Hello,

We maintain a gas pipeline in hill country, with many unmanned valve stations and few roads. Our automation team wants an unmanned helicopter with a robot arm, to set down and collect sensors and small valve drives there. We expect to need five a year.

The arm needs seven axes, so that it can hold the tool still while the elbow moves out of the way. It should carry 7 kg, feel what it touches, and reach at least 1 m from its mounting to its tool face. That face must follow ISO 9409-1-50-4-M6, because our own tools fit it. With its gripper it picks up objects up to 60 mm wide. If its power fails, it must hold its position.

The aircraft should hover for at least an hour with the 7 kg on board. If the drive stops in the air, it must still be able to come down under control. The pilot needs a picture of the work. We fly in dry weather, up to 35 °C.

On the ground it must stand on its own with the arm folded. With the blades off it has to fit a space 2.4 m long, 1.0 m wide and 1.5 m high in our van. Four people lift it in, so it may weigh no more than 80 kg without fuel. One button on the outside must stop both the arm and the drive.

This is a premium product: reliability and easy repair matter more to us than price. A small machine shop will build it. It has no means of making fibre laminates, and the longest plastic piece it can make is 380 mm.

Regards,
Field automation team

---

**What an hour in the hover costs**

I start with the mass. A budget of 40 kg for the helicopter, 5 for legs and arm mount, 16 for the arm, 2 for gripper and camera and 9 for computers and batteries gives 72 kg dry. With 7 kg in the gripper and some fuel, that means about 87 kg in the air, or 853 N.

Batteries lose at once. The hover will take nearly 10 kW, so an hour needs about 10 kWh, or some 50 kg of cells at 0.2 kWh/kg. A petrol engine with its fuel weighs less than a third of that. I take a bought 157 cc flat twin of 10.6 kW at 7,125 rpm.

A single rotor of 1.4 m radius sweeps 6.2 m². Its ideal hover power is 6.4 kW. With a figure of merit of 0.65 and 5% lost in the gears that becomes 10.4 kW, and a tail rotor wants about 1 kW more. The engine cannot give it. Two intermeshing rotors of the same radius, with hubs 376 mm apart, cover 7.2 m² together, and their torques cancel. Leaning 12° outward, they must lift with 853 / cos 12° = 872 N. They need 6.1 / 0.65 / 0.95 = 9.9 kW and no tail rotor, so a plain boom with a fin is enough. That leaves 0.7 kW in hand at sea level and 15 °C, and I set 87 kg as the take-off limit.

At 950 rpm the tips run at 139 m/s. With two blades of 85 mm chord per rotor, the mean lift coefficient is about 0.46, well short of stall.

**Keeping two rotors apart**

The masts lean outward by 12°, so each blade passes 376 × tan 12° = 80 mm above the centre of the other hub. The rotors must stay 90° apart, so they are geared together. A belt (30:45), a layshaft pinion between two wheels (45:60) and a bevel pair under each mast (16:60) give 7.5:1. One bevel pinion lies ahead of its mast and the other behind, which makes the rotors turn opposite ways. Each mast carries 10,600 W / 99.5 rad/s / 2 = 53 Nm. Two sprag freewheels of 50 Nm each sit in the large pulley, where the torque is 21 Nm. With the engine stopped the rotors run free and can autorotate.

Each mast is a 42CrMo4 tube in an aluminium tower. A 6004 at its foot takes lift and weight, and a 6905 at the top takes side load only. Three servos lift and tilt each swashplate. Each gives at most 3.2 Nm on a 20 mm horn, or 160 N.

Fibre laminates are out, and twenty blades a year don't pay for an extrusion die. The blades are routed from laminated ash, with a spruce tail and a brass nose that brings the foil's centre of mass ahead of the quarter chord, against flutter. A blade of about 1 kg with its centre at 0.75 m pulls with 1 × 0.75 × 99.5² = 7.4 kN. Aluminium root plates on both sides take this to a 14 mm steel bush. The M10 bolt through it is in double shear, at about 47 MPa.

**An arm that moves the centre of gravity**

Hung upright from the belly, the base and first link would put the shoulder about 340 mm above the ground. The upper arm alone is 400 mm long, so on the ground it could never point straight down. I lay the base almost level instead, pointing forward and 5° down, in a plate between the rear legs. The shoulder is then at 517 mm, and the folded wrist clears the ground by about 45 mm. The belly stands at 648 mm, on two hoops of 25 × 3 mm tube.

A gripper reaching forward pulls the aircraft out of trim. With freely teetering hubs, a centre of gravity 45 mm off the mast line needs 45/530 = 4.9° of flap, but stops at ±3° protect the fin and the other head. So each spindle teeters between two rubber bushes of at least 800 N/mm, 21 mm from the pin. With the blades' own bending, both hubs together give about 600 Nm/rad. The flap is then 853 × 0.045 / (853 × 0.53 + 600) rad, or 2.1°. I make 45 mm the limit, and the arm computer has to keep to it.

The layout helps. The batteries sit at the tail against the engine in the nose. The 13 litre tank stands close behind the gearbox with a nose reaching over it, so the fuel lies near the masts. Over its lugs it is 378.5 mm long, just inside the shop's limit.

**Seven joints from three cartridges**

Every joint is a cartridge with a frameless motor, strain wave gear, crossed roller bearing, spring-applied brake and two encoders. Its output passes through a steel disc with four gauged spokes, which feels the contact. There are three motor sizes and two gear sizes.

The shoulder is the hard case. At full stretch, 7 kg acts 0.97 m from J2 and gives 67 Nm. About 12 kg of moving arm, centred 0.5 m out, adds 60. J2 peaks at 176 Nm but is rated at 67, so this is a short lift and not a holding pose. J1 is in the same position when the arm reaches out sideways. At the elbow, load and forearm come to about 60 Nm against a rating of 67. J6 sees some 15 Nm against 26. The shoulder brake holds 1.2 × 160 = 192 Nm.

The links are hollow and curved. Milling could not reach inside them, so they are sand-cast in A356 and machined only at their openings. The loom runs through an 8 mm bore in each joint and twists with it. The gripper's 140 N and rubber pads with a friction of 0.6 hold 2 × 0.6 × 140 = 168 N, against 69 N for the load.

**Frame and equipment**

The frame is a box of 2 mm aluminium plates on eleven identical cross bars. At five machines a year, plates come from the laser and press brake, and shafts, rings and clamps from the lathe and mill. Cowl, boxes and tank are sintered nylon, which needs no tools. The exhaust is titanium, to save mass. The computers sit in vented boxes on side racks. The rack plates are 2 mm thick so that the loaded racks sway between one and two rotor turns, 15.8 and 31.7 Hz; I estimate 20 to 26 Hz.

Engine, bevel gears, belt, bearings, servos, motors, reducers, brakes, gripper, batteries and computers are bought.

**Building and servicing it**

The landing gear is welded first. The gearbox is closed with both towers in mesh, then joined to cross bars, belly and side plates. Racks, fuel system, batteries, engine and cowl follow, then rotor controls and heads, deck, camera, boom and exhaust. The finished arm slides into its adapter from the front. The blades go on last, with one bolt each. Batteries come out aft once their straps are open.

**Check against the brief**

- Seven axes, ISO tool face (four M6 on 50 mm, 31.5 mm pilot), contact sensing: met. The force reading needs calibration.
- 7 kg: met for lifting, with 127 Nm at J2 against its peak of 176. At full stretch J1 and J2 exceed their continuous rating, so the load is held with the arm folded in. In the air the trim limit also keeps a full load near the masts.
- Reach: met on the ground, 1,178 mm from base to tool face. In the air the trim limit rules out that forward stretch; with the arm hanging straight down, the tool face is about 0.95 m from the base. A metre there needs the arm some 11° further forward; whether the trim allows that with 7 kg has to be worked out.
- Objects of 60 mm: met, the pads open to 70 mm.
- Holding without power: met by the brakes at all seven joints, with 192 Nm against 127 at the shoulder and 48 against 15 at the wrist. The stop button cuts the gripper's power too, and without a brake the load could push the jaws open and drop. So the gripper has a spring-applied brake of its own; its 40 g or so stay within the 2 kg for gripper and camera. The locked jaws must keep 69 / (2 × 0.6) = 58 N of their 140 N; whether they do is to be tested.
- An hour with 7 kg: 87 − 72 − 7 leaves 8 kg of fuel, not the full 9.6. At 0.5 kg/kWh that is about 1.6 hours; to be tested.
- Descent without the engine: freewheels fitted; to be tested.
- Picture of the work: to be tested. The camera ahead of the nose looks straight down. A gripper under the masts at skid level is 0.59 m behind its lens and 0.64 m below it, or 43° off its axis, so the lens takes in 100° along the aircraft, 50° to each side.
- Dry weather, 35 °C: to be tested near sea level, missed from some 100 m up. At 87 kg the hover then needs about 10.3 kW, and in the thinner air the engine gives only 9.9, so hot days and high ground will cost fuel or load. At 35 °C near sea level I therefore lower the take-off limit to 84 kg: with 5 kg of fuel the hover takes 10.3 × (84/87)^1.5 = 9.8 kW and just lasts the hour, if power and fuel use measured in that heat bear this out. Some 100 m up, in air 1% thinner, the hover takes 9.8 / √0.99 = 9.85 kW and the engine gives only 9.9 × 0.99 = 9.8, so from there up the hour with 7 kg needs a stronger engine. Masts that lean further out can use up the last 0.1 kW even at sea level. How high do your stations lie, so that I can settle the engine and the limit there? Box temperatures are to be tested too. The arm is open to dust: the 0.5 mm gaps at its joints need seals, which aren't in the model yet.
- Standing with the arm folded: met. The skids reach at least 0.43 m to every side of the point midway between the masts, and the centre of gravity lies near it.
- Van: met, about 2.07 × 0.89 × 1.30 m without blades.
- 80 kg dry: 72 kg by estimate; to be weighed. Every kilogram over comes off the fuel.
- One stop button: met. It opens the arm's contactor and cuts the ignition, and flight control stays live. While the rotors turn, the pilot does the same by radio.
- Shop limits: met. No structural piece is a fibre laminate, and the longest plastic piece is the tank, at 378.5 mm.
- Reliability and repair: cartridges, blades and batteries can be changed singly; the lives of blades, gears and bearings have to be worked out.
- Price: not costed.

Some weak spots stay open. The arm can hit the aircraft's legs and belly within its joint ranges, and only its computer prevents that; a second check of the joint angles, outside that computer, must be added. The arm can also carry a load out of trim, and there one computer is not enough. The autopilot therefore watches the trim as well, by the cyclic control that it has to hold, and cuts the arm's power before the limit so that the brakes stop it. Its wires to the arm's contactor run through the arm computer's box, but are joined there past the computer, so that a fault in it can't keep the power on. How early it must cut is to be found in the tied-down tests. The pilot can switch the arm on again by radio, over the autopilot's cut, and fold it, because an arm locked below the skids bars the landing. That fails if the arm's supply is dead or the engine stops low down: hanging straight, the gripper reaches 0.48 m below the skids. A way to fold or shed the arm in time must be designed. Trim with 7 kg and little fuel relies on rubber bushes, whose rate must be measured on delivery and as they age. At the worst control setting I expect only about 6 mm between a blade and the other head, before the blades bend, so a safe gap between the rotors is missed. The masts must lean further out, by an angle to be worked out from that bending; it costs a new gearbox roof, deeper notches for the towers in the side plates and a little lift. Flutter and the sway of racks and boom are untested. Both must be tested with the aircraft tied down and nobody near, before it flies free.

The model below still has masts at 12°. Their new angle, the safeguards and seals that the arm still lacks, the service lives, the test of the locked jaws with 7 kg, the tied-down tests and the test of a descent without the engine hold up its release. As you fly up to 35 °C, so do the measurements in the heat, and a stronger engine if your stations lie too high for this one or the new lean asks too much of it.

design.py (build123d, millimetres) builds the pieces and their assembly, and ends with product, the parts list, where each made piece names the folder of its shop programs. Its other words: bodies: what moves as one, the first standing still; joins: how the copies of a body hold; joints: a tree, each at 0 in the pose drawn; stops: copies that meet at the end of a range; loops: pins that close a linkage; couples: gears, screws, belts and cables; cables: drawn only; order: each copy with the way it comes from, and how far; show: about six seconds of the product at work; yearly: how many are made in a year; spec: the ratings, loads, sizes and flows of such a product; drives: what moves each axis; tools: tool points with their payload; balances: it walks, flies, swims or balances. Part 1 of 6:

FILE: design.py
"""Unmanned piston-engined helicopter with intermeshing rotors, carrying a seven-axis torque-sensing arm.

x runs aft from the masts, y to the aircraft's right, z up from the skids.
"""
import math
from collections import defaultdict
from contextlib import contextmanager
from functools import cache
from types import SimpleNamespace as Sizes

from build123d import *


# ---------------------------------------------------------------- standards
PITCH = {2: 0.4, 3: 0.5, 4: 0.7, 5: 0.8, 6: 1.0, 8: 1.25, 10: 1.5}
CORE = {2: 1.6, 3: 2.5, 4: 3.3, 5: 4.2, 6: 5.0, 8: 6.8, 10: 8.5}
CLEAR = {2: 2.4, 3: 3.4, 4: 4.5, 5: 5.5, 6: 6.6, 8: 8.4, 10: 10.2}
CAP_HEAD = {2: (3.8, 1.5), 3: (5.5, 2.5), 4: (7, 3), 5: (8.5, 4), 6: (10, 5), 8: (13, 6), 10: (16, 8)}  # ISO 4762: head, key
DOG_POINT, THIN_NUT_M5 = (2.5, 2), 2.5  # ISO 4028 M4: diameter and length of the point; ISO 4035
NUT_FLATS = {4: 7, 5: 8, 8: 13, 10: 16, 16: 24}
LOCKNUT_HEIGHT = {4: (3.2, 5), 5: (4.7, 6.2), 8: (6.8, 9.2), 10: (8.4, 11.4)}  # ISO 7040
WASHER_M6, END_WASHER = (6.4, 12, 1.6), 4  # ISO 7089; the thickness of DIN 6340 for M8
SINK_M3 = 6.8  # takes the ISO 10642 head
BORE_CLIP = Sizes(groove=44.5, width=1.85, thick=1.75, lug=5.9, back=4.1, hole=2.5, gap=7.1)  # DIN 472, 42
SHAFT_CLIP = Sizes(groove=9.6, width=1.1, thick=1, lug=3.3, back=1.8, hole=1.5, gap=2.4)  # DIN 471, 10
TAPPING_PILOT = 2.8
SLIP = 0.02  # off the radius of a spigot that slides home
WIDE_SLIP = 0.08  # the same, from 80 mm across
TIGHT = 0.005  # on the radius of a bearing seat, k5 or N7
PRESS = 0.02  # on the radius of a spigot that is pressed in
LEAD = 0.4  # lead-in chamfer
EDGE_BREAK = 0.3  # on the cut edges of plates; it is not drawn
DRAFT = 1.2  # degrees, on sand castings
PCB = 1.6

# ---------------------------------------------------------------- arm: axes and pose
SHOULDER = (-97, 0, 517)
BASE_DROOP = 5
BASE_LENGTH, HALF_LIMB, WRIST_LENGTH, FLANGE_LENGTH = 110, 200, 190, 78
ARM_POSE = (0, -118, 0, 114, 0, 54, 0)
ARM_RANGE = (170, 120, 170, 120, 170, 120, 170)
ARM_SPEED = (110, 110, 128, 128, 204, 184, 184)
ARM_RATED = (67, 67, 67, 67, 49, 26, 26)  # N m: the lesser of the gear's rating and motor x ratio x 0.65
ARM_PEAK = (176, 176, 100, 100, 100, 38, 38)
ARM_MOTORS = (85, 85, 70, 70, 70, 50, 50)
ARM_RATIO = (160, 160, 160, 160, 100, 160, 160)

# ---------------------------------------------------------------- arm: skin
ARM_R, ARM_WALL, COVER_WALL = 60, 3.5, 2.5
RING_WIDTH, RING_GAP = 12, 0.5
LINK_END = RING_WIDTH / 2 + RING_GAP
# Sections of a link from its roll joint round to its pitch joint: (y, z) inside the bend, (y, z) outside it, half the thickness.
LINK_ROWS = [
    ((-ARM_R, LINK_END), (ARM_R, LINK_END), ARM_R),
    ((-60, 22), (61, 22), 60),
    ((-60, 40), (66, 42), 60),
    ((-58, 62), (75, 63), 60),
    ((-52, 85), (86, 85), 58),
    ((-39, 103), (97, 108), 56),
    ((-20, 113), (107, 132), 54),
    ((-1, 120), (115, 158), 53),
    ((11, 126), (120, 186), 55),
    ((18, 132), (118, 215), 58),
    ((20, 136), (104, 241), 60),
    ((18, 139), (78, 257), 60),
    ((15, 140), (50, 260), 60),
    ((11, 140), (27, 260), 60),
    ((LINK_END, HALF_LIMB - ARM_R), (LINK_END, HALF_LIMB + ARM_R), ARM_R),
]
CAP_TILT, CAP_OUT = 30, 92  # the cap's seat leans from the pitch axis, and crosses it this far out
CAP_FLANGE, CAP_MOUTH = 6, (47.5, 52, 10)  # the seat's thickness; half axes and centre of its opening
CAP_SCREWS = [(-30, 51), (30, 51), (0, -37)]
CAP_BOSS, CAP_FLOOR = 11, 3
SPIGOT_R, SPIGOT_BORE, SPIGOT_LENGTH = 56, 50, 9.5
SEAT_DEPTH, SEAT_WIDTH, SEAT_BORE = 18.5, 10, 46  # the shelf in a link that a drive is bolted to
RING_SCREWS, RING_SCREW_Z, ACCESS_SLOT = (0, 22.5, 45, 135, 157.5, 180, 202.5, 225, 315, 337.5), 4, 7  # none faces a link's neck
BASE_BORE, BASE_SCREWS, BASE_SCREW_Z, BASE_LID = 55, 6, 10, 2
BASE_DOWEL = 6  # two of them take J1's torque from the base into its adapter
BALL_R, BALL_WALL, NECK_R, NECK_BORE, NECK_WIDTH = 75, 4, 46, 38, 9
BALL_COVER_AT, BALL_MOUTH, BALL_COVER_SCREW_R = 52, 46, 45
EAR_FACE, EAR_PLATE, EAR_RECESS, EAR_SLOT = 84, 5, 52, 10
EAR = [(0, 56), (64, 56), (63, 72), (60, EAR_FACE + EAR_PLATE), (0, EAR_FACE + EAR_PLATE)]  # radius, y
EAR_COVER_RISE, EAR_SCREW_R, EAR_SCREWS = 15, 34, 3
FOREARM = [(ARM_R, LINK_END), (59, 45), (56, 80), (46, 104), (28, 112)]  # radius, z
FOREARM_NECK = [(40, 10, 52, 30), (65, 18, 68, 37), (90, 32, 80, 41), (115, 48, 86, 43), (135, 56, 87, 44), (160, 59, 87, 44)]  # z, y0, y1, half width
ADAPTER_R, ADAPTER_FLANGE_R, ADAPTER_BOLT_R, ADAPTER_BOLTS = 64, 76, 71, 8
ADAPTER_FLOOR, ADAPTER_SEAT, ADAPTER_FLANGE, ADAPTER_LENGTH = 28, 47, 8, 72
ADAPTER_BORE, LID_SCREW_R = 57, 60.5

# ---------------------------------------------------------------- arm: drives
# z = 0 is the output face; the motor lies below it.
HEAD = Sizes(bore=40, outside=48, top=-10, ring=2.5, rim=55.8, seat=-22, body=SEAT_BORE, bolt_r=52, bolt=4,
             spline_r=42.5, spline_top=-25, spline_seat=-35, spline_bolt_r=37.5, cup_r=31.75, cup_top=-3, boss_r=20, boss_bolt_r=15,
             spline_bolts=12, disc_top=2, disc_r=41, disc_bolt_r=36.5, window=(21, 31))
WRIST_HEAD = Sizes(bore=30, outside=38, top=-4, ring=2, rim=45, seat=-15, body=NECK_BORE, bolt_r=41.5, bolt=3,
                   spline_r=35, spline_top=-21.5, spline_seat=-27.5, spline_bolt_r=31, cup_r=25.4, cup_top=-13.5, boss_r=15.5, boss_bolt_r=11.5,
                   spline_bolts=8, disc_top=-8.5, disc_r=32, disc_bolt_r=25.5, window=(15.5, 21.5))
DRIVES = {  # press: on the radius of the end shield, whose fit holds the brake and the wave generator's thrust
    85: Sizes(head=HEAD, stack=13, turns=5.5, gap_r=31.5, rotor_bore=25.5, bearing=-42, stack_top=-48.5, step=-48, shield=-68, press=0.045, tail_bearing=-73, brake_r=28, brake=11, brake_bolt_r=24, brake_bolt=3),
    70: Sizes(head=HEAD, stack=10, turns=5, gap_r=25.5, rotor_bore=20, bearing=-42, stack_top=-48, step=-48, shield=-64, press=0.04, tail_bearing=-69, brake_r=28, brake=11, brake_bolt_r=24, brake_bolt=3),
    50: Sizes(head=WRIST_HEAD, stack=8, turns=4, gap_r=17.5, rotor_bore=13, bearing=-34, stack_top=-38.5, step=-37, shield=-51, press=0.035, tail_bearing=-54, brake_r=19, brake=8, brake_bolt_r=16.5, brake_bolt=2),
}
ROLLER_WIDTH, HEAD_BOLTS, BOSS_BOLTS, DISC_BOLTS, WRIST_DISC_BOLTS, SPOKES = 8, 6, 8, 12, 8, 4
ROLLER_NIP = 0.15  # the crossed roller bearing stands proud of its housing, so that the clamp ring bears on it
INNER_NIP = 0.1  # the same for its inner ring, between the two pieces that clamp it
DISC_DOWELS, DOWEL_PLAY, DOWEL_OUT, SHAFT_FLAT = 4, 0.05, 6, 0.5
SHAFT_R, SHAFT_BORE, SHAFT_SHOULDER, GENERATOR_R = 7.5, 5.5, 8.9, 7
SHAFT_BEARING_R, SHAFT_BEARING_WIDTH = 12, 5  # 6802
TUBE_R, TUBE_BORE, LEAD_HOLE, CUP_WALL, CUP_BOSS = 5, 4, 4.5, 0.7, 3
ENCODER_R, ENCODER_RING, READER_R = 11, 2, 14
INVERTER_R, CONTROLLER_R, BOARD_HOLE, BOARD_SPACER = 30, 41, 14, 8
# The mouths of the sockets on the boards: x, y and the way that they face.
SOCKETS = {"supply": (7, -19, 0), "motor": (-26, 15, 150), "brake": (28.5, 5, 10), "encoder": (16, 23, 55),
           "in": (26, 4, 90), "out": (-26, -4, 270), "inverter": (4, -27, 0), "gauges": (32, 22.5, 35)}
SIGNAL_SOCKETS = {"supply": (6, 13), "inverter": (-2, -14), "in": (13, 4), "out": (-13, -5)}  # upright; they take the signal cores of the same leads
TOOL_R, TOOL_BOLT_R, TOOL_PILOT, TOOL_DOWEL = 31.5, 25, 31.5, 6  # ISO 9409-1-50-4-M6
TOOL_BORE, TOOL_RECESS, TOOL_WEB = 7, 5, 2
GAUGE, GAUGE_WIRE = (4, 3.5, 0.3), 0.6  # a shear gauge with its coat; the four of a disc are wired as one bridge
TUBE_BUSH, BRAKE_PLATE, BRAKE_POCKET = 6, 0.8, 3.5
TUBE_PLAY = 0.03  # off the radius of a centre tube, which runs in a pressed-in bush

# ---------------------------------------------------------------- gripper
GRIPPER_PLATE = (66, 104, 10)
GRIPPER = (42, 112, 32)
GRIPPER_SCREWS = [(x, y) for x in (-15, 15) for y in (-31, 31)]
JAW, JAW_OPEN, JAW_STROKE, JAW_RAIL, JAW_WEB, JAW_PINION = (24, 20, 8), 45, 35, 10, 7, 4
FINGER_LENGTH, FINGER_WIDTH, FINGER_THICK, FINGER_FOOT = 78, 20, 6, 6
FINGER_PAD = (FINGER_WIDTH, 55, 3)  # rubber, for a friction of 0.6 or more
FINGER_FACE = JAW_STROKE - JAW_OPEN + FINGER_PAD[2]  # the pads meet at the end of the stroke
FINGER_SCREWS = [(-5.5, 14.5), (5.5, 14.5)]

# ---------------------------------------------------------------- rotor drive
MAST_LEAN, GEAR_Z, MAST_LENGTH, MAST_R = 12, 722, 525, 12.5
# Belt 30:45, spur gears 45:60 and bevel gears 16:60 turn 7125 rpm into 950
BELT = Sizes(pitch=8, teeth=89, small=30, large=45, width=20, at=182, back=1.55, land=0.69, tooth=[(0.96, 3.17), (1.77, 2.61), (2.37, 1.56), (2.9, 0)])  # 712-8M-20
SPUR = Sizes(module=1.5, pinion=45, wheel=60, front=-102, width=14)
BEVEL = Sizes(module=2, pinion=16, wheel=60, width=16, shift=0.3)
BACKLASH = 0.12
SIDE_Y = SPUR.module * (SPUR.pinion + SPUR.wheel) / 2
CASE_HALF, CASE_FLOOR, CASE_ROOF, CASE_WALL, CASE_ROOF_WALL = 150, -70.5, 71, 3, 10
CASE_LENGTH, CASE_BOSS, CASE_POST, CASE_PAD = 85, 72, 15, 29  # the posts take the bolts; the roof is thick only in a pad round each tower
CASE_ROOM = CASE_LENGTH - CASE_WALL
COVER_ROOM, COVER_LENGTH, COVER_PAD, COVER_BOSS_R, COVER_RIB, COVER_SUMP = 34, 37, 52, 28, 20, -62
BREATHER, DRAIN = (118, 18), 60
TROUGH_FLOOR, TROUGH_PORTS, CASE_RIB, POCKET_R = -24, 60, 7, 11  # the bevel gears' oil trough; how far aft its filler and drain lie
SIDE_SEAL, SIDE_HUB_R, RACE_RELIEF = (24, 3), 9, 1  # diameter and width of the seals between the two oil rooms
CASE_BOLTS = [(0, -62), (0, 78), (-141, -62), (141, -62), (-141, 49), (141, 49)]
CASE_DOWELS = [(-142, -40), (142, -40)]
CASE_SIDE_SCREWS = [(x, z) for x in (25, 62) for z in (-51, 38)]
SIDE_SHAFT_R, SIDE_SHOULDER, SIDE_BEARING_R, SIDE_BEARING_WIDTH = 6, 44, 16, 10  # 6201, pressed on the shaft; it slides into an H7 seat
WHEEL_WEB = Sizes(thick=6, hub_r=12, rim_r=38.5, holes=6, hole=20, hole_r=26)
PINION_WEB = Sizes(holes=6, hole=12, hole_r=22)
LAY_BEARING_R, LAY_BEARING_WIDTH, NOSE_BEARING_WIDTH, SEAL_WIDTH = 14, 8, 9, 6  # 6001; 6905
FREEWHEEL_BORE, FREEWHEEL_R, FREEWHEEL_WIDTH = 10, 23.5, 14  # CSK 20
SIDE_KEY, MAST_KEY = (4, 14, 2.5), (6, 28, 3.5)  # DIN 6885: width, length, depth in the shaft
PINION_KEY_AT, WHEEL_KEY_AT, CROWN_KEY_AT = 59, -92, 36
CROWN_FOOT, CROWN_TOP, CROWN_HUB_R, CROWN_SHIM, JOURNAL_R = 20, 52, 18, 2, 10
MAST_BEARING_AT, MAST_BEARING_WIDTH, MAST_BODY_R = CROWN_TOP + CROWN_SHIM, 12, 12  # 6004, held both ways on the mast and in the tower
MAST_BORE, MAST_TOP_BORE, MAST_TOP_DEPTH = 10, 16, 180  # thick tube, drilled out down to the top of the tower; the hub, set in sealant, closes it
MAST_COLLAR_R, MAST_COLLAR = 13.5, 5  # the 6905 stands on it
ENGINE = Sizes(at=235, case_r=42, case=118, boss_r=22, cylinder=57, fin_r=40, head=125, lug=45, nose=175, airbox=-147, airbox_r=50, filter=108, filter_r=38)
ENGINE_BOLTS, BELT_TAKE_UP = [(x, y) for x in (-56, 56) for y in (-24, 24)], 6
ENGINE_PLATE, ENGINE_POST_D, ENGINE_POST_Y, ENGINE_POST_RISE = 5, 20, 74, 40
TOWER_R, TOWER_BORE, TOWER_SEAT, TOWER_TOP = 24, 19, 21 - TIGHT, 325  # the bore leaves the shoulder through which the 6004 lifts the aircraft
TOWER_FLANGE_R, TOWER_FLANGE, TOWER_BOLT_R = 36, 7, 30
TOWER_FOOT, TOP_BEARING_AT, TOP_BEARING_FLOAT = 48, 309, 0.5  # the 6905 takes no thrust
MESH_LIFT = 10  # a crown wheel passes this far over its pinion before it is lowered into mesh

# ---------------------------------------------------------------- rotor controls and heads
ROTOR_R, CHORD, BLADE_THICK = 1400, 85, 0.13
ROTOR_AZIMUTH = {"left": 251, "right": 199}
BLADE_ROOT, ROOT_THICK, ROOT_WIDTH, ROOT_END, FOIL_START, BLADE_BOLT = 103, 15.9, 42, 215, 270, 150
ROOT_PLATE, ROOT_BUSH, ROOT_BOLTS = 2, 14, [(182, 0), (203, 0)]
# A brass nose and a light tail bring the foil's centre of mass ahead of its quarter chord, against flutter
NOSE_WEIGHT = Sizes(start=320, end=1355, depth=8.5, relief=5)
BLADE_TAIL = Sizes(start=460, joint=-17)
SCARF, SCARF_GAP, SCARF_R = 60, 0.5, 5.5  # the inboard ends of both run out on the slant
SWASH_AT, SWASH_DROP, SWASH_THICK, UPPER_RING_R, LOWER_RING_R = 378, 18, 9, 36, 45
SWASH_BALL_R, SWASH_SEAT, SWASH_BEARING = 17.75, 21 - 2 * TIGHT, (50, 65, 7)  # GE 25; 6810
SWASH_SOCKET, SWASH_TOP, RETAINER_THICK, RETAINER_NIP = 16, 13, 1.5, 0.05  # the bearing stands proud of its seats by the nip
OUTER_RETAINER, INNER_RETAINER = Sizes(bore=30.5, r=43.5, screw_r=39, screws=6, start=15), Sizes(bore=18.5, r=26.5, screw_r=22.25, screws=4, start=45)
BALL_D, BALL_STAND, BALL_TOP, BALL_LINK = 12, 7, 4, 27
ROD_R, ROD_STUD, ROD_ENGAGED, TOMMY_HOLE = 3.5, 15, 9, 2.5  # a pitch rod is a turnbuckle, by which the blades are tracked
SERVO_ANGLES, SERVO_R, HORN_LENGTH, HORN_THICK = (0, 120, 240), 36, 20, 5
HORN_DROOP, EYELET_FLANGE = 12, 0.5  # the horns droop at no pitch, so that they have travel both ways in the hover
DECK_AT, DECK_THICK, DECK_R, DECK_ARM = 315, 8, 30, 9
SERVO_RANGE, COLLECTIVE_RANGE, CYCLIC_RANGE, PITCH_RANGE = [-23, 39], [-7.5, 13.5], [-12, 12], [-12, 18]
GUIDE_ANGLE, GUIDE_PIN_R, DRIVER_PIN_R, DRIVER_R, DRIVER_RISE = 32, 36, 24, 18, 54
LEVER, LEVER_WIDTH, LEVER_FORK, LUG, SCISSOR_LINK, PIN_D = 25, 16, 9.5, 8, 50, 3
HUB = Sizes(length=60, width=44, top=19, foot=-56, neck=38, bore=26, socket=-20, bolt=-40)
SPINDLE_R, SPINDLE_HALF, DAMPER_R, DAMPER_WIDTH = 7.5, 82, 15, 12
BARREL = Sizes(r=12, half=7, run_out=13, fillet=5)  # the spindle is thickest where the teeter pin passes
TEETER, TEETER_STOP = 3, 3  # degrees to the stops, which keep the blades off the fin and the other head; their width
DAMPER_SQUEEZE = 0.5  # on the radius, inside and outside
DAMPER_RATE = 800  # N/mm across each bush as fitted; a hub's two dampers are its teeter spring
TEETER_PIN, TEETER_PIN_HALF = 10, 26  # pressed into the spindle; it rocks in two lined bushes in the hub
TEETER_BUSH = Sizes(outside=12, length=8, flange=18, lip=1)  # ISO 3547, 10 x 12 x 9
GRIP = Sizes(start=32, end=168, r=20, flat=18, seat=14 - TIGHT, web=(39, 65), fork=96, slot=20, horn_screws=(49, 59))
PITCH_HORN_THICK = 10

# ---------------------------------------------------------------- landing gear and frame
GEAR_TUBE, SKID_WALL, HOOP_WALL, GEAR_BEND = 25, 2, 3, 100
SKID_Y, SKID_REAR, SKID_TOE, SKID_RISE, SKID_TIP = 430, 548, -680, 35, 115
FRONT_FOOT, REAR_FOOT, HOOP_LEAN = -404, 338, 20
KNEE, HOOP_TOP = (305, 490), (195, 630)  # y, z
BRACE_TUBE, BRACE_WALL, BRACE_LOW, BRACE_HIGH = 16, 1.5, 462, 560
GUSSET_HEIGHT, GUSSET_REACH, GUSSET_THICK, GUSSET_WINDOW = 140, 130, 3, 0.38
CLAMP_PITCH, CLAMP_LENGTH, CLAMP_WIDTH, CLAMP_HEIGHT, CLAMP_GAP = 40, 52, 15, 18, 0.5
CLAMP_BOLTS = [(-CLAMP_PITCH / 2, 0), (CLAMP_PITCH / 2, 0)]
BELLY_Z, BELLY_THICK, BELLY_FRONT = HOOP_TOP[1] + CLAMP_HEIGHT, 2, -345
FRAME_FLOOR, FRAME_TOP, FRAME_REAR = BELLY_Z + BELLY_THICK, 950, 375
FRAME_NOSE, FRAME_BROW, FRAME_CHIN = -225, -135, 725
SIDE_THICK, TOP_THICK, TOP_REAR, TOP_HALF = 2, 2, 129, 95
SIDE_WINDOWS = [[(160, 690), (345, 690), (160, 890)], [(350, 720), (350, 915), (170, 915)]]
STOP_BUTTON, STOP_HOLE = (-165, 760), 16.2
FLANK = CASE_HALF + SIDE_THICK
BAR = 15
BAR_WALL, BAR_POCKETS = 2.5, [(-118, -92), (-67, -27), (-13, 13), (27, 67), (92, 118)]  # from below, between the holes
BAR_HOLES, HOOP_CLAMP_Y = (-125, -85, 85, 125), 125
MOUNT_BAR_X, REAR_BAR_X, STRUT_BAR, TOP_BARS, BOOM_BARS = 192, 365, (-212, 682), (-122, 122), (200, 365)
TANK_BAR_X, TRAY_BAR_X = 267, 292
MOUNT_THICK, MOUNT_BEND, MOUNT_LOW, MOUNT_TOP_HALF = 5, 8, 80, 140
MOUNT_LIP = 20  # the straight part of the flange that stiffens its lower edge
RACK_X, RACK_WIDTH, RACK_Z, RACK_FLANGE = (-46, 46), 212, (630, 962), 24
RACK_THICK = 2  # tunes the loaded racks to sway between once and twice a rotor turn
RACK_SPACER_Y, RACK_SPACER_Z, RACK_SPACER_D = 204, (-88, 0, 88), 10
RACK_BOLTS = (-125, -36, 125)  # the lower two go into the gearbox
RACK_WINDOW, RACK_WINDOW_Y = (72, 116), 133  # behind each box; clear of the plate's root
RACK_VENT, RACK_VENT_Z = (15, 90), 57.5  # air passes into and out of each box above and below its unit
BOX, BOX_WALL, BOX_CORNER = (170, 135, 90), 2, 6
BOX_Y, BOX_Z = 113, 92
BOX_BOSSES = [(x, y) for x in (-78, 78) for y in (-60.5, 60.5)]
BOX_WELL, BOX_FOOT = 8.5, 4  # its screws go in from outside, down a well in each corner
END_SCREWS = [(-38, 50), (38, 50)]  # across and up the outer end of the vision computer's box
CLINCH = Sizes(hole=5.4, body=7.9, height=2, shank=0.9)  # self-clinching nut M4
GEL_MOUNT, GEL_MOUNTS = Sizes(d=14, height=20, plate=4.5, stud=8), [(x, y) for x in (-50, 50) for y in (-32, 32)]  # the autopilot floats at 11 Hz
MODULE, MODULE_SCREWS = (125, 90, 45), [(-50, 0), (50, 0)]
ARM_BATTERY, SMALL_BATTERY = (135, 70, 85), (135, 35, 85)  # standing on edge
STRAPS, STRAP_WIDTH, STRAP_THICK = (-18, 45), 20, 1.2  # aft from a battery's middle
TRAY = Sizes(x=347, width=270, thick=2, lip=14, gap=6)  # at the frame's tail the batteries balance the engine; their straps pass in the gaps
SOCKET, LANE = (44, 16, 6), 6  # the block of sockets on a unit, and their pitch
SOCKET_AT = BOX[2] - BOX_WALL - MODULE[2] - SOCKET[2]
CABLE_HOLE, RACK_SLOT, RACK_CABLE, MOUNT_CABLE = 20, (22, 18), (62, 38), (-105, 45)
TANK, TANK_X, TANK_WALL, TANK_CORNER, TANK_SHOULDER = (152, 292, 255), 180, 2.5, 20, 12  # 13 litres with its nose
TANK_NOSE = Sizes(length=208, width=148, height=103, fall=2, root=5)  # carries fuel forward between the masts; its floor drains aft
TANK_LUG, FILLER, FILLER_R, FILLER_HEIGHT, TANK_OUTLET = 10, (-19, -80), 22, 14, (0, -40)
FILLER_THREAD, FILLER_SEAL, TANK_BAFFLE, LIMBER_HOLE = (30, 2), 2, 2, 36  # M30 x 2; two baffles damp the slosh and tie the walls
STRUT_D, STRUT_WALL, STRUT_END, LEG_CLAMP_Z = 12, 2, 10, 445
NOSE_X, NOSE_Z, NOSE_LENGTH, NOSE_HALF, NOSE_THICK, NOSE_TAB, NOSE_FOLD = -530, 686.5, 76, 42, 3, 30, 38
CAMERA, CAMERA_KNOB = (60, 44, 40), (22, 6)

# ---------------------------------------------------------------- cowl, exhaust and tail
INTAKE_X, INTAKE_Z, INTAKE_R, COWL_WALL = -457, 927, 99, 2
# x, half width, bottom, top, height of the widest line, fullness
COWL_ROWS = [(INTAKE_X, INTAKE_R, INTAKE_Z - INTAKE_R, INTAKE_Z + INTAKE_R, INTAKE_Z, 2), (-425, 99, 835, 1020, 927, 2), (-390, 108, 846, 1012, 924, 2.1),
             (-355, 128, 852, 1005, 916, 2.3), (-320, 155, 850, 1000, 902, 2.5), (-285, 177, 846, 997, 888, 2.7), (-250, 187, 844, 994, 880, 2.8),
             (-215, 188, 844, 990, 878, 2.8), (-180, 188, 846, 980, 878, 2.7), (-145, 186, 850, 962, 878, 2.5)]
COWL_CUT = [(-300, 835), (-140, 890)]  # the underside is open behind and below this line
COWL_HEM = 2  # turned in along that edge
COWL_LEADS = [(-315, 920), (-270, 915)]  # x, z of the two spark plugs in each cheek
COWL_SCREWS, COWL_FLOOR, SHROUD_LENGTH = [(x, y) for x in (-343, -253) for y in (-22, 22)], 4, 45
GRILLE_R, GRILLE_RIM, GRILLE_HUB, GRILLE_EYE, GRILLE_THICK, GRILLE_VANES, GRILLE_VANE = 89, 80, 42, 17, 8, 12, 9
GRILLE_SUNK, GRILLE_SCREW_R, FAN_HUB, FAN_PITCH, PLUG_D, PLUG_LENGTH = 2, 84.5, 20, 28, 18, 58
GUARD_THICK, GUARD_SLOT, GUARD_RIB = 2, 8, 2  # keeps fingers out of the fan
PIPE_D, PIPE_WALL, PIPE_BEND, PIPE_FOOT, PIPE_END_Y = 25, 1.2, 75, (-290, 38, 976), 14
PORT = Sizes(r=17, bolt_at=22, ear=7, flange=5, gasket=1, pad=40)  # the engine's two-bolt exhaust flanges
PORT_BOLTS = [(0, -PORT.bolt_at), (0, PORT.bolt_at)]
PIPE_WRAP, COWL_OPENING = Sizes(thick=2.5, start=12, length=45), (148, 50)  # keep the pipes' heat off the cowl
SILENCER_Z, SILENCER_R, SILENCER_WALL, SILENCER_X = 1112, 32, 1, (-5, 440)
COLLECTOR_LENGTH, TAILCONE_LENGTH, STAY_THICK = 115, 52, 2
BAFFLE_THICK, BAFFLE_INSETS, TRANSFER_LENGTH, TRANSFER_OFFSET = 1.5, (45, 30), 120, 14  # three chambers of unlike length
STAY_WIDTH, STAY_SLIDE = 56, 5  # the hot exhaust grows aft in the slots of its stays
STAY_BUSH = Sizes(outside=7, length=2.2, flange=12, lip=1.5)
SHIELD, SHIELD_STAND = (200, 112, 1.5), 15  # between the silencer and the autopilot's box
BOOM_Z, BOOM_D, BOOM_WALL, BOOM_X = 1027, 30, 1.5, (185, 1235)
BOOM_CLAMP_HEIGHT, ANTENNA_X, FIN_THICK, FIN_SLEEVE = 20, (605, 760), 5, 8
RAIL_LENGTH, RAIL_SIDE, RAIL_THICK = 190, 26, 2
FIN = [(1125, 1027), (1150, 1075), (1215, 1140), (1232, 1140), (1205, 1050), (1205, 1005), (1282, 780), (1250, 780)]
FIN_WINDOWS = [[(1158, 1058), (1207, 1112), (1191, 1058)], [(1154, 998), (1192, 998), (1222, 910), (1198, 910)], [(1205, 897), (1227, 897), (1256, 812), (1248, 812)]]
FIN_BOLTS, FIN_COLLAR_D, FIN_COLLAR_LENGTH = (1145, 1190), 40, 80

# ---------------------------------------------------------------- catalogue units
EMERGENCY_STOP_D = 16  # threaded body in the hole
EMERGENCY_STOP_COLLAR = 20  # collar diameter
EMERGENCY_STOP_COLLAR_H = 5  # collar height
EMERGENCY_STOP_HEAD = 30  # mushroom head diameter
EMERGENCY_STOP_HEAD_H = 14  # head height
EMERGENCY_STOP_RISE = 27  # head's top above the panel, without a key
EMERGENCY_STOP_TRAVEL = 4  # travel to the latch
EMERGENCY_STOP_KEY_D = 0  # lock barrel in the head, 0 for twist release
EMERGENCY_STOP_PANEL = 2  # panel thickness that it is drawn for
EMERGENCY_STOP_MAX_PANEL = 3.5  # thickest panel
EMERGENCY_STOP_NUT = 20  # fixing ring diameter
EMERGENCY_STOP_NUT_H = 4  # fixing ring height
EMERGENCY_STOP_DEEP = 28  # depth behind the panel's front, without solder tabs
EMERGENCY_STOP_BLOCK_W = 8.8  # width of one contact block
EMERGENCY_STOP_BLOCK_L = 17.8  # length of the contact blocks
EMERGENCY_STOP_BLOCKS = 2  # contact blocks side by side
EMERGENCY_STOP_SCREW = 0  # head of a terminal screw, turned from behind (0: solder tabs)
EMERGENCY_STOP_TERM_W = 2.8  # solder tab's width (0: screw terminals)
EMERGENCY_STOP_TERM_T = 0.5  # solder tab's thickness
EMERGENCY_STOP_TERM_L = 6  # solder tab's length
HOBBY_SERVO_CL = 40.4  # case length
HOBBY_SERVO_W = 20  # case width
HOBBY_SERVO_EARS = 54.5  # length over the ears
HOBBY_SERVO_ET = 2.5  # ear thickness
HOBBY_SERVO_HX = 49.5  # pitch of the ear holes along the case
HOBBY_SERVO_HY = 10  # pitch of the ear holes across the case; 0 if one hole an ear
HOBBY_SERVO_HOLE = 4.4  # ear hole
HOBBY_SERVO_UP = 10  # case top above the ears' underside
HOBBY_SERVO_DOWN = 26.7  # case bottom below the ears' underside
HOBBY_SERVO_AX = 10.1  # output's axis from the nearer end of the case
HOBBY_SERVO_BOSS = 13  # collar round the output, diameter
HOBBY_SERVO_BH = 1.6  # collar's height
HOBBY_SERVO_GEAR = 10  # second round cover beside the collar, diameter
HOBBY_SERVO_SPLINE = 5.9  # output spline's outer diameter
HOBBY_SERVO_TEETH = 25  # spline teeth
HOBBY_SERVO_SH = 3.8  # spline's height above the collar
HOBBY_SERVO_SCREW = 3  # horn screw's thread
HOBBY_SERVO_WIRE = 1.3  # width of one wire in the flat lead
PARALLEL_KEY_B = 6  # width
PARALLEL_KEY_H = 6  # height
PARALLEL_KEY_L = 28  # length over the round ends
PARALLEL_KEY_CHAMFER = 0.3  # chamfer of the long edges
THRUST_BALL_BEARING_BORE = 15  # bore of the shaft washer
THRUST_BALL_BEARING_OD = 28  # outside diameter of the housing washer
THRUST_BALL_BEARING_H = 9  # height
THRUST_BALL_BEARING_HB = 16  # bore of the housing washer, clear of the shaft
THRUST_BALL_BEARING_R = 0.3  # smallest corner radius of the washers
THRUST_BALL_BEARING_BALL = 4.762  # ball diameter
THRUST_BALL_BEARING_N = 12  # balls


# ================================================================ features that many pieces share
X, Y, Z = Vector(1, 0, 0), Vector(0, 1, 0), Vector(0, 0, 1)
ON_BASE = (Align.CENTER, Align.CENTER, Align.MIN)
FLIP = Rot(180, 0, 0)


def sin(degrees):
    return math.sin(math.radians(degrees))


def cos(degrees):
    return math.cos(math.radians(degrees))


def tan(degrees):
    return math.tan(math.radians(degrees))


def circle_of(r, count, start=0):
    return [(r * cos(start + 360 * k / count), r * sin(start + 360 * k / count)) for k in range(count)]


def aim(at, way, x=None):
    """The place at a point whose z axis runs along way."""
    return Location(Plane(at, x_dir=x, z_dir=way))


def half_section(points, plane=Plane.XZ):
    """Half section of a round piece from (radius, z); a third number chamfers that corner."""
    corners = []
    for before, here, after in zip(points[-1:] + points[:-1], points, points[1:] + points[:1]):
        p = Vector(here[:2])
        corners += [p + (Vector(q[:2]) - p).normalized() * here[2] for q in (before, after)] if len(here) > 2 else [p]
    return outline([(p.X, p.Y) for p in corners], plane=plane)


def outline(points, radius=0, plane=Plane.XY):
    """A closed outline whose corners are rounded by radius, or by a third number of their own."""
    if sum(a[0] * b[1] - a[1] * b[0] for a, b in zip(points, points[1:] + points[:1])) < 0:
        points = points[::-1]
    with BuildSketch(plane) as sketch:
        Polygon(*[p[:2] for p in points], align=None)
        for p in points:
            if r := p[2] if len(p) > 2 else radius:
                fillet(sketch.vertices().sort_by_distance((*p[:2], 0))[0], r)
    return sketch.sketch


def disc(r, z0, z1, at=(0, 0), plane=Plane.XY):
    """A cylinder on a plane, from z0 to z1."""
    return Solid.make_cylinder(r, abs(z1 - z0), plane.offset(min(z0, z1)).shift_origin(plane.from_local_coords((*at, min(z0, z1)))))


def bore_groove(r, z0):
    """The outline, upward from z0, of a circlip's groove in a bore."""
    return [(r, z0), (BORE_CLIP.groove / 2, z0), (BORE_CLIP.groove / 2, z0 + BORE_CLIP.width), (r, z0 + BORE_CLIP.width)]


def block(x0, x1, y0, y1, z0, z1):
    return Solid.make_box(x1 - x0, y1 - y0, z1 - z0, Plane((x0, y0, z0)))


def down(points, z):
    """Mouths of holes that run down from height z."""
    return [((x, y, z), -Z) for x, y in points]


def up(points, z):
    return [((x, y, z), Z) for x, y in points]


def inward(r, count, z, start=0):
    return [((x, y, z), Vector(-x, -y, 0)) for x, y in circle_of(r, count, start)]


def sink(profile, mouths):
    """Takes a round hollow of (radius, depth) out of the piece being built, at each mouth."""
    section = Face(Wire.make_polygon([(r, 0, z) for r, z in [(0, profile[0][1]), *profile]]))
    hollow = Solid.revolve(section, 360, Axis.Z)
    add([hollow.moved(aim(at, way)) for at, way in mouths], mode=Mode.SUBTRACT)


def drill(mouths, d, depth):
    sink([(d / 2, 0), (d / 2, depth), (0, depth)], mouths)


def blind(mouths, d, depth):
    """A drilled hole that ends in the drill's point."""
    sink([(d / 2, 0), (d / 2, depth), (0, depth + d / 2 * tan(31))], mouths)


def tap(mouths, d, depth):
    """A blind thread, with its tap drill three pitches deeper."""
    core, end = CORE[d] / 2, depth + 3 * PITCH[d]
    sink([(d / 2, 0), (d / 2, depth), (core, depth), (core, end), (0, end + core * tan(20))], mouths)


def drafted(shape, plane):
    """What lies under a plane that stands along a casting's pull (x); the cut leans in both ways from the parting."""
    for side in (-1, 1):
        shape = shape.split(Plane(plane.origin, z_dir=plane.z_dir + X * side * tan(DRAFT)), Keep.BOTTOM)
    return shape


def oval(points):
    """A smooth closed curve through an even number of points, in two halves."""
    half, ring = len(points) // 2, points + points[:1]
    slope = lambda k: ((points[k + 1] - points[k - 1]) * 8 - (points[k + 2] - points[k - 2])) / 12
    return Wire([Edge.make_spline(ring[k:k + half + 1], [slope(k), slope(half - k)], parameters=list(range(half + 1)), scale=False) for k in (0, half)])


def bent_line(corners, radius):
    with BuildLine() as path:
        FilletPolyline(*corners, radius=radius)
    return path.wire()


def bent_tube(corners, radius, d, wall):
    path = bent_line(corners, radius)
    with BuildPart() as tube:
        with BuildSketch(Plane(corners[0], z_dir=Vector(corners[1]) - Vector(corners[0]))):
            Circle(d / 2)
            Circle(d / 2 - wall, mode=Mode.SUBTRACT)
        sweep(path=path)
    return tube.part


def k_factor(radius, thick):
    return 0.38 if radius <= thick else 0.43


def allowance(angle, radius, thick):
    return math.radians(angle) * (radius + k_factor(radius, thick) * thick)


def folded(flat, thick, radius, folds):
    """A blank folded up along lines parallel to x. folds: (y where the bend starts, +1 or -1 for the side that rises, angle)."""
    sheet = Solid.extrude(flat.face(), Z * thick)
    base, parts, far = sheet, [], 2000
    for y, side, angle in folds:
        span = side * allowance(angle, radius, thick)
        beyond = lambda start: block(-far, far, *sorted((start, side * far)), -1, far)
        hinge = Axis((0, y, thick + radius), X * side)
        base = base.cut(beyond(y))
        edge = next(f for f in base.faces().filter_by(Axis.Y) if abs(f.center().Y - y) < 1e-6)
        parts += [Solid.revolve(edge, angle, hinge), (sheet & beyond(y + span)).solid().translate(-Y * span).rotate(hinge, angle)]
    return base.fuse(*parts)


def tooth_flank(module, teeth, shift=0, backlash=BACKLASH):
    """(radius, half the tooth's angle in degrees) from root to tip of a 20 degree involute."""
    pitch = module * teeth / 2
    base, root, tip = pitch * cos(20), pitch - (1.25 - shift) * module, pitch + (1 + shift) * module
    unrolled = lambda r: math.tan(a := math.acos(min(base / r, 1))) - a
    half = (math.pi * module / 2 + 2 * shift * module * tan(20) - backlash) / (2 * pitch) + unrolled(pitch)
    start = max(base, root)
    return [(r, math.degrees(half - unrolled(r))) for r in [root] * (root < base) + [start + (tip - start) * k / 4 for k in range(5)]]


def spur_teeth(module, teeth, z):
    """The outline of a spur gear at height z, with a tooth on +x."""
    flank, edges = tooth_flank(module, teeth), []
    side = lambda tooth, way: [(r * cos(360 * tooth / teeth + way * a), r * sin(360 * tooth / teeth + way * a), z) for r, a in flank]
    for k in range(teeth):
        for points in (side(k, -1), side(k, 1)):
            edges += [Edge.make_three_point_arc(*points[-5::2])] + [Edge.make_line(*points[:2])] * (len(points) > 5)
        edges += [Edge.make_line(side(k, -1)[-1], side(k, 1)[-1]), Edge.make_line(side(k, 1)[0], side(k + 1, -1)[0])]
    return Face(Wire(edges))


# ================================================================ arm: links and covers
ROLL_END = Plane.XY.offset(LINK_END)  # the end faces of a link, z pointing into it
PITCH_END = Plane((0, LINK_END, HALF_LIMB), x_dir=X, z_dir=Y)
CAP_SEAT = Plane((0, CAP_OUT, HALF_LIMB), x_dir=-X, z_dir=(0, cos(CAP_TILT), sin(CAP_TILT)))
EAR_AXIS = Plane((0, 0, WRIST_LENGTH), x_dir=X, z_dir=Y)
BALL_SEATS = (Plane((0, EAR_FACE + WRIST_HEAD.seat, 0), x_dir=X, z_dir=Y), Plane.XY.offset(FLANGE_LENGTH + WRIST_HEAD.seat))
BALL_COVER_SEAT = Plane((0, -BALL_COVER_AT * cos(45), -BALL_COVER_AT * sin(45)), x_dir=X, z_dir=(0, -1, -1))


def on(plane, mouths):
    """Mouths of holes that are given on a plane, in the piece's own coordinates."""
    return [(plane.from_local_coords(at), plane.from_local_coords(way) - plane.origin) for at, way in mouths]


@cache
def link_body(wall=0):
    """The skin of a link, swept through its elliptic sections; with wall, the room inside it."""
    stations = list(range(len(LINK_ROWS)))
    inner, outer = (Edge.make_spline([Vector(row[2], *row[k]) for row in LINK_ROWS], parameters=stations) for k in (0, 1))

    def point(s, angle):
        a, b = (Vector(edge.geom_adaptor().Value(s)) for edge in (inner, outer))
        p = a + (b - a) * (1 - cos(angle)) / 2
        return Vector(p.X * sin(angle), p.Y, p.Z)

    def under_skin(s, angle):
        normal = (point(s + 0.01, angle) - point(s - 0.01, angle)).cross(point(s, angle + 1) - point(s, angle - 1)).normalized()
        p = point(s, angle) + normal * wall
        return Vector(p.X, LINK_END if s == stations[-1] else p.Y, LINK_END if s == 0 else p.Z)

    half = Face.make_surface_from_array_of_points([[under_skin(s / 3, angle) for angle in range(0, 181, 10)] for s in range(3 * stations[-1] + 1)], tol=0.02, min_deg=3)
    halves = [half, half.mirror(Plane.YZ)]
    ends = [Face(Wire([e for h in halves for e in h.edges() if abs(end.to_local_coords(e @ 0.5).Z) < 1e-3 and abs((e @ 0.5).X) > 1])) for end in (ROLL_END, PITCH_END)]
    return Solid(Shell(halves + ends))


def cap_mouth():
    with BuildSketch(CAP_SEAT) as mouth:
        with Locations((0, CAP_MOUTH[2])):
            Ellipse(*CAP_MOUTH[:2])
        with Locations(CAP_SCREWS):
            Circle(CAP_BOSS / 2, mode=Mode.SUBTRACT)
    return mouth.sketch


def link_room(seat_end, spigot_end):
    """The cast hollow of a link, between its shelf, its spigot and the cap's seat."""
    with BuildPart() as room:
        add(link_body(ARM_WALL))
        split(bisect_by=CAP_SEAT.offset(-CAP_FLANGE), keep=Keep.BOTTOM)
        add([disc(ARM_R - 1, -1, SEAT_DEPTH + SEAT_WIDTH, plane=seat_end), disc(ARM_R - 1, -1, ARM_WALL, plane=spigot_end)], mode=Mode.SUBTRACT)
    return room.solids().sort_by(SortBy.VOLUME)[-1]


def ring_screws(r, face=0):
    return [inward(r, 1, face + RING_SCREW_Z, angle)[0] for angle in RING_SCREWS]


def add_spigot(end):
    """The spigot that a silver ring is screwed to."""
    r = SPIGOT_R - WIDE_SLIP
    section = [(SPIGOT_BORE, 0), (SPIGOT_BORE, -SPIGOT_LENGTH), (r, -SPIGOT_LENGTH, LEAD), (r, 0)]
    revolve(end * half_section(section), Axis(end.origin, end.z_dir))
    add(disc(SPIGOT_BORE, -1, ARM_WALL + 1, plane=end), mode=Mode.SUBTRACT)
    drill(on(end, ring_screws(SPIGOT_R, -SPIGOT_LENGTH)), 3, SPIGOT_R - SPIGOT_BORE + 1)


def head_dowels(h):
    """Two dowels clock a drive in its link, and take its torque."""
    return circle_of(h.bolt_r, 2, 90)


def limb_link(seat_end, spigot_end):
    with BuildPart() as link:
        add(link_body())
        split(bisect_by=CAP_SEAT, keep=Keep.BOTTOM)
        add(link_room(seat_end, spigot_end), mode=Mode.SUBTRACT)
        extrude(cap_mouth(), -CAP_FLANGE - 1, mode=Mode.SUBTRACT)
        drill(on(seat_end, up([(0, 0)], 0)), 2 * SPIGOT_R, SEAT_DEPTH)
        drill(on(seat_end, up([(0, 0)], 0)), 2 * SEAT_BORE, SEAT_DEPTH + SEAT_WIDTH + 1)
        drill(on(seat_end, up(circle_of(HEAD.bolt_r, HEAD_BOLTS), SEAT_DEPTH)), HEAD.bolt, SEAT_WIDTH + 1)
        drill(on(seat_end, up(head_dowels(HEAD), SEAT_DEPTH)), HEAD.bolt + DOWEL_PLAY, SEAT_WIDTH + 1)
        drill(on(CAP_SEAT, down(CAP_SCREWS, 0)), 3, CAP_FLANGE + 1)
        add_spigot(spigot_end)
    return link.part


def make_pitch_link():
    """Links 1 and 3: turned by a roll joint, and holding the next pitch drive."""
    return limb_link(PITCH_END, ROLL_END)


def make_roll_link():
    """Links 2 and 4: swung by a pitch joint, and holding the next roll drive."""
    return limb_link(ROLL_END, PITCH_END)


def make_link_cap():
    with BuildPart() as room:
        add(link_body(COVER_WALL))
        add([disc(CAP_BOSS / 2, -1, 50, at, CAP_SEAT) for at in CAP_SCREWS], mode=Mode.SUBTRACT)
    with BuildPart() as cap:
        add(link_body())
        split(bisect_by=CAP_SEAT, keep=Keep.TOP)
        add(room.part, mode=Mode.SUBTRACT)
        drill(on(CAP_SEAT, up(CAP_SCREWS, 0)), CLEAR[3], CAP_FLOOR)
        drill(on(CAP_SEAT, up(CAP_SCREWS, CAP_FLOOR)), 6.5, 50)
    return cap.part


def forearm_body(wall=0):
    """The outside of link 5 without its ear, or with wall the room inside it."""
    top = FOREARM[-1][1] - wall
    side = [(r - wall * (r > 30), min(z - wall * 0.7 * (r < 50), top)) for r, z in FOREARM]
    with BuildPart() as body:
        with BuildSketch(Plane.YZ):
            with BuildLine():
                Spline([(-r, z) for r, z in side])
                Polyline((-side[-1][0], side[-1][1]), (0, side[-1][1]), (0, LINK_END), (-side[0][0], LINK_END))
            make_face()
        revolve(axis=Axis.Z)
        for z, y0, y1, half in FOREARM_NECK:
            with BuildSketch(Plane((0, (y0 + y1) / 2, z))):
                Ellipse(half - 1.3 * wall, (y1 - y0) / 2 - wall)
        loft()
    return body.part


def forearm_room():
    with BuildPart() as room:
        add(forearm_body(ARM_WALL))
        split(bisect_by=ROLL_END.offset(ARM_WALL), keep=Keep.TOP)
    return room.part


def ear_body():
    with BuildPart() as ear:
        revolve(EAR_AXIS * half_section(EAR), Axis(EAR_AXIS.origin, Y))
    return drafted(ear.part, -EAR_AXIS.offset(EAR[0][1] + 0.1))

def make_wrist_link():
    outside = EAR_FACE + EAR_PLATE
    with BuildPart() as link:
        add(forearm_body())
        add(ear_body())
        add(forearm_room(), mode=Mode.SUBTRACT)
        add(disc(EAR_RECESS, EAR[0][1] - 5, EAR_FACE, plane=EAR_AXIS), mode=Mode.SUBTRACT)
        with BuildSketch(EAR_AXIS.offset(outside)):  # the loom's way to the axis
            SlotCenterPoint((0, (EAR_RECESS - EAR_SLOT / 2 - 1) / 2), (0, 0), EAR_SLOT)
        extrude(amount=-EAR_PLATE, mode=Mode.SUBTRACT)
        drill(on(EAR_AXIS, down(circle_of(TOOL_BOLT_R, 4, 45), outside)), CLEAR[6], EAR_PLATE)
        drill(on(EAR_AXIS, down([(TOOL_BOLT_R, 0)], outside)), TOOL_DOWEL + 0.1, EAR_PLATE)
        drill(on(EAR_AXIS, down(circle_of(EAR_SCREW_R, EAR_SCREWS, 30), outside)), 3, EAR_PLATE)
        add_spigot(ROLL_END)
    return link.part


def make_ear_cover():
    def dome(wall):
        r, rise = EAR[-2][0] - 1.3 * wall, EAR_COVER_RISE - wall
        with BuildPart() as solid:
            with BuildSketch(Plane.XZ):
                with BuildLine():
                    Spline((r, 0), (r - 11, 0.68 * rise), (0, rise), tangents=[(-0.3, 1), (-1, 0)])
                    Polyline((0, rise), (0, 0), (r, 0))
                make_face()
            revolve(axis=Axis.Z)
        return solid.part

    screws = circle_of(EAR_SCREW_R, EAR_SCREWS, 30)
    with BuildPart() as cover:
        add(dome(0))
        add(dome(COVER_WALL).cut(*[disc(4.5, -1, 20, at) for at in screws]), mode=Mode.SUBTRACT)
        drill(up(screws, 0), CLEAR[3], CAP_FLOOR)
        drill(up(screws, CAP_FLOOR), 6.2, 20)
    return cover.part


def ball_body(stock=0):
    with BuildPart() as body:
        Sphere(BALL_R, rotation=(-135, 0, 90))
        split(bisect_by=BALL_COVER_SEAT.offset(stock), keep=Keep.BOTTOM)
        for seat in BALL_SEATS:
            split(bisect_by=seat.offset(stock), keep=Keep.BOTTOM)
            add(disc(NECK_R, -NECK_WIDTH - 4, stock, plane=seat))
    return body.part


def ball_room():
    with BuildPart() as room:
        Sphere(BALL_R - BALL_WALL, rotation=(-135, 0, 90))
        split(bisect_by=BALL_COVER_SEAT.offset(-CAP_FLANGE), keep=Keep.BOTTOM)
        for seat in BALL_SEATS:
            split(bisect_by=Plane(seat.z_dir * (BALL_SEATS[1].origin.Z - NECK_WIDTH), z_dir=seat.z_dir), keep=Keep.BOTTOM)
    return room.part


def ball_mouth():
    with BuildSketch(BALL_COVER_SEAT) as mouth:
        Circle(BALL_MOUTH)
        with Locations(circle_of(BALL_COVER_SCREW_R, 4, 45)):
            Circle(CAP_BOSS / 2, mode=Mode.SUBTRACT)
    return mouth.sketch


def make_wrist_ball():
    with BuildPart() as ball:
        add(ball_body())
        add(ball_room(), mode=Mode.SUBTRACT)
        extrude(ball_mouth(), -CAP_FLANGE - 1, mode=Mode.SUBTRACT)
        drill(on(BALL_COVER_SEAT, down(circle_of(BALL_COVER_SCREW_R, 4, 45), 0)), 3, CAP_FLANGE + 1)
        for seat in BALL_SEATS:
            depth = seat.origin.length - BALL_SEATS[1].origin.Z + NECK_WIDTH
            drill(on(seat, down([(0, 0)], 0)), 2 * NECK_BORE, depth + 1)
            drill(on(seat, down(circle_of(WRIST_HEAD.bolt_r, HEAD_BOLTS), 0)), WRIST_HEAD.bolt, depth + 1)
            drill(on(seat, down(head_dowels(WRIST_HEAD), 0)), WRIST_HEAD.bolt + DOWEL_PLAY, depth + 1)
    return ball.part


def make_ball_cover():
    """Its seat lies on z = 0; it carries both wrist inverters."""
    screws, posts = circle_of(BALL_COVER_SCREW_R, 4, 45), circle_of(DRIVES[70].brake_bolt_r, 3, 90)
    with BuildPart() as room:
        with Locations((0, 0, -BALL_COVER_AT)):
            Sphere(BALL_R - COVER_WALL)
        add([disc(5, -1, 30, at) for at in screws] + [disc(3.5, -1, 30, at) for at in posts], mode=Mode.SUBTRACT)
    with BuildPart() as cover:
        with Locations((0, 0, -BALL_COVER_AT)):
            Sphere(BALL_R)
        split(bisect_by=Plane.XY, keep=Keep.TOP)
        add(room.part, mode=Mode.SUBTRACT)
        drill(up(screws, 0), CLEAR[3], CAP_FLOOR)
        drill(up(screws, CAP_FLOOR), 6.2, 20)
        drill(up(posts, 0), 2.3, 10)
    return cover.part


def make_arm_base():
    end = BASE_LENGTH - LINK_END
    shelf = end - SEAT_DEPTH
    with BuildPart() as base:
        revolve(half_section([(BASE_BORE, 0), (ARM_R - SLIP, 0, 1), (ARM_R - SLIP, end, LEAD), (SPIGOT_R, end, LEAD), (SPIGOT_R, shelf),
                              (SEAT_BORE, shelf, LEAD), (SEAT_BORE, shelf - SEAT_WIDTH), (BASE_BORE, shelf - SEAT_WIDTH)]), Axis.Z)
        drill(down(circle_of(HEAD.bolt_r, HEAD_BOLTS), shelf), HEAD.bolt, SEAT_WIDTH)
        drill(down(head_dowels(HEAD), shelf), HEAD.bolt + DOWEL_PLAY, SEAT_WIDTH)
        drill(inward(ARM_R, BASE_SCREWS, BASE_SCREW_Z), 4, ARM_R - BASE_BORE + 1)
        drill(inward(ARM_R, 2, BASE_SCREW_Z, 90), BASE_DOWEL + DOWEL_PLAY, ARM_R - BASE_BORE + 1)
    return base.part


def make_base_lid():
    with BuildPart() as lid:
        with BuildSketch():
            Circle(ADAPTER_R)
            with Locations(circle_of(LID_SCREW_R, 4, 45)):
                Circle(1.6, mode=Mode.SUBTRACT)
            Circle(STOP_HOLE / 2, mode=Mode.SUBTRACT)  # for the M16 socket
        extrude(amount=BASE_LID)
    return lid.part


def make_arm_adapter():
    top = ADAPTER_SEAT + ADAPTER_FLANGE
    with BuildPart() as cup:
        revolve(half_section([(ADAPTER_BORE, -ADAPTER_FLOOR), (ADAPTER_R, -ADAPTER_FLOOR, LEAD), (ADAPTER_R, ADAPTER_SEAT), (ADAPTER_FLANGE_R, ADAPTER_SEAT, LEAD),
                              (ADAPTER_FLANGE_R, top, 1), (ADAPTER_R, top), (ADAPTER_R, ADAPTER_LENGTH, 1), (ARM_R, ADAPTER_LENGTH, 1), (ARM_R, 0), (ADAPTER_BORE, 0)]), Axis.Z)
        drill(down(circle_of(ADAPTER_BOLT_R, ADAPTER_BOLTS, 180 / ADAPTER_BOLTS), top), 5, ADAPTER_FLANGE)
        drill(inward(ADAPTER_R, BASE_SCREWS, BASE_SCREW_Z), CLEAR[4], ADAPTER_R - ARM_R + 1)
        drill(inward(ADAPTER_R, 2, BASE_SCREW_Z, 90), BASE_DOWEL, ADAPTER_R - ARM_R + 1)
        tap(up(circle_of(LID_SCREW_R, 4, 45), -ADAPTER_FLOOR), 3, 8)
    return cup.part


# ================================================================ arm: drives
def make_output_flange():
    """Its rim is the silver ring between two links."""
    h, floor, rim = HEAD, HEAD.cup_top, RING_WIDTH + HEAD.cup_top
    bore, shoulder, web = h.cup_r + 1.25, h.bore + 2.5, h.outside - 1
    with BuildPart() as flange:
        revolve(half_section([(bore, floor), (h.disc_r, floor), (h.disc_r, 0, LEAD), (SPIGOT_R, 0), (SPIGOT_R, rim, LEAD), (ARM_R, rim, LEAD), (ARM_R, floor, LEAD), (web, floor),
                              (web, h.top + 3), (shoulder, h.top + 3), (shoulder, h.top), (h.bore, h.top), (h.bore, h.top - 4, LEAD), (bore, h.top - 4)]), Axis.Z)
        drill(down(circle_of(h.disc_bolt_r, DISC_BOLTS), floor), CLEAR[3], 12)
        drill(down(circle_of(h.disc_bolt_r, DISC_DOWELS, 45), floor), 3, 12)
        with BuildSketch():  # the housing's screws go in through these
            for angle in range(0, 360, 360 // HEAD_BOLTS):
                SlotArc(Edge.make_circle(h.bolt_r, start_angle=angle - ACCESS_SLOT, end_angle=angle + ACCESS_SLOT), 7.4)
        extrude(amount=floor, mode=Mode.SUBTRACT)
        sink([(SINK_M3 / 2 + 0.1, 0), (CLEAR[3] / 2, (SINK_M3 - CLEAR[3]) / 2 + 0.1), (CLEAR[3] / 2, 5), (0, 5)], ring_screws(ARM_R))
    return flange.part


def make_inner_clamp_ring():
    h, top, under = HEAD, HEAD.top - 4 - INNER_NIP, HEAD.top - ROLLER_WIDTH
    with BuildPart() as ring:
        revolve(half_section([(h.cup_r + 1.25, top), (h.bore, top, LEAD), (h.bore, under), (h.bore + 2, under), (h.bore + 2, under - 2.5), (h.cup_r + 1.25, under - 2.5)]), Axis.Z)
        drill(down(circle_of(h.disc_bolt_r, DISC_BOLTS), h.top), 3, 12)
    return ring.part


def outer_clamp_ring(h):
    with BuildPart() as ring:
        with BuildSketch():
            Circle(h.rim - 0.2)
            Circle(h.outside - 2.5, mode=Mode.SUBTRACT)
            with PolarLocations(h.bolt_r, HEAD_BOLTS):
                Circle(CLEAR[h.bolt] / 2, mode=Mode.SUBTRACT)
        extrude(amount=h.ring)
    return ring.part


def make_outer_clamp_ring():
    return outer_clamp_ring(HEAD)


def make_wrist_clamp_ring():
    return outer_clamp_ring(WRIST_HEAD)


def make_tool_flange():
    """ISO 9409-1-50-4-M6; the output of both wrist drives."""
    h, screws, foot = WRIST_HEAD, circle_of(WRIST_HEAD.disc_bolt_r, WRIST_DISC_BOLTS, 22.5), WRIST_HEAD.disc_top + INNER_NIP
    with BuildPart() as flange:
        revolve(half_section([(TOOL_BORE, -TOOL_RECESS), (TOOL_PILOT / 2, -TOOL_RECESS), (TOOL_PILOT / 2, 0, LEAD), (TOOL_R, 0, LEAD), (TOOL_R, h.top), (h.bore, h.top), (h.bore, foot, LEAD),
                              (h.window[1], foot), (h.window[1], -TOOL_RECESS - TOOL_WEB), (TOOL_BORE, -TOOL_RECESS - TOOL_WEB)]), Axis.Z)
        drill(down(circle_of(TOOL_BOLT_R, 4, 45), 0), 6, 9)
        drill(down([(TOOL_BOLT_R, 0)], 0), TOOL_DOWEL, 9)
        drill(down(screws, 0), CLEAR[3], 9)
        drill(down(screws, 0), 6.2, 3.3)
    return flange.part


def torque_disc(h, section, rim_holes):
    """Four spokes between hub and rim carry the strain gauges."""
    inner, outer = h.window
    middle = (inner + outer) / 2
    free = math.degrees((outer - inner + outer / 4) / middle)
    with BuildPart() as wheel:
        revolve(half_section(section), Axis.Z)
        with BuildSketch(Plane.XY.offset(h.disc_top)):  # milled, not wire-eroded
            for k in range(SPOKES):
                SlotArc(Edge.make_circle(middle, start_angle=90 * k + free / 2, end_angle=90 * (k + 1) - free / 2), outer - inner)
        extrude(amount=h.cup_top - h.disc_top, mode=Mode.SUBTRACT)
        for d, places in rim_holes.items():
            drill(down(places, h.disc_top), d, 6)
        drill(down(circle_of(h.boss_bolt_r, BOSS_BOLTS), h.disc_top), h.bolt + 1, 6)
    return wheel.part
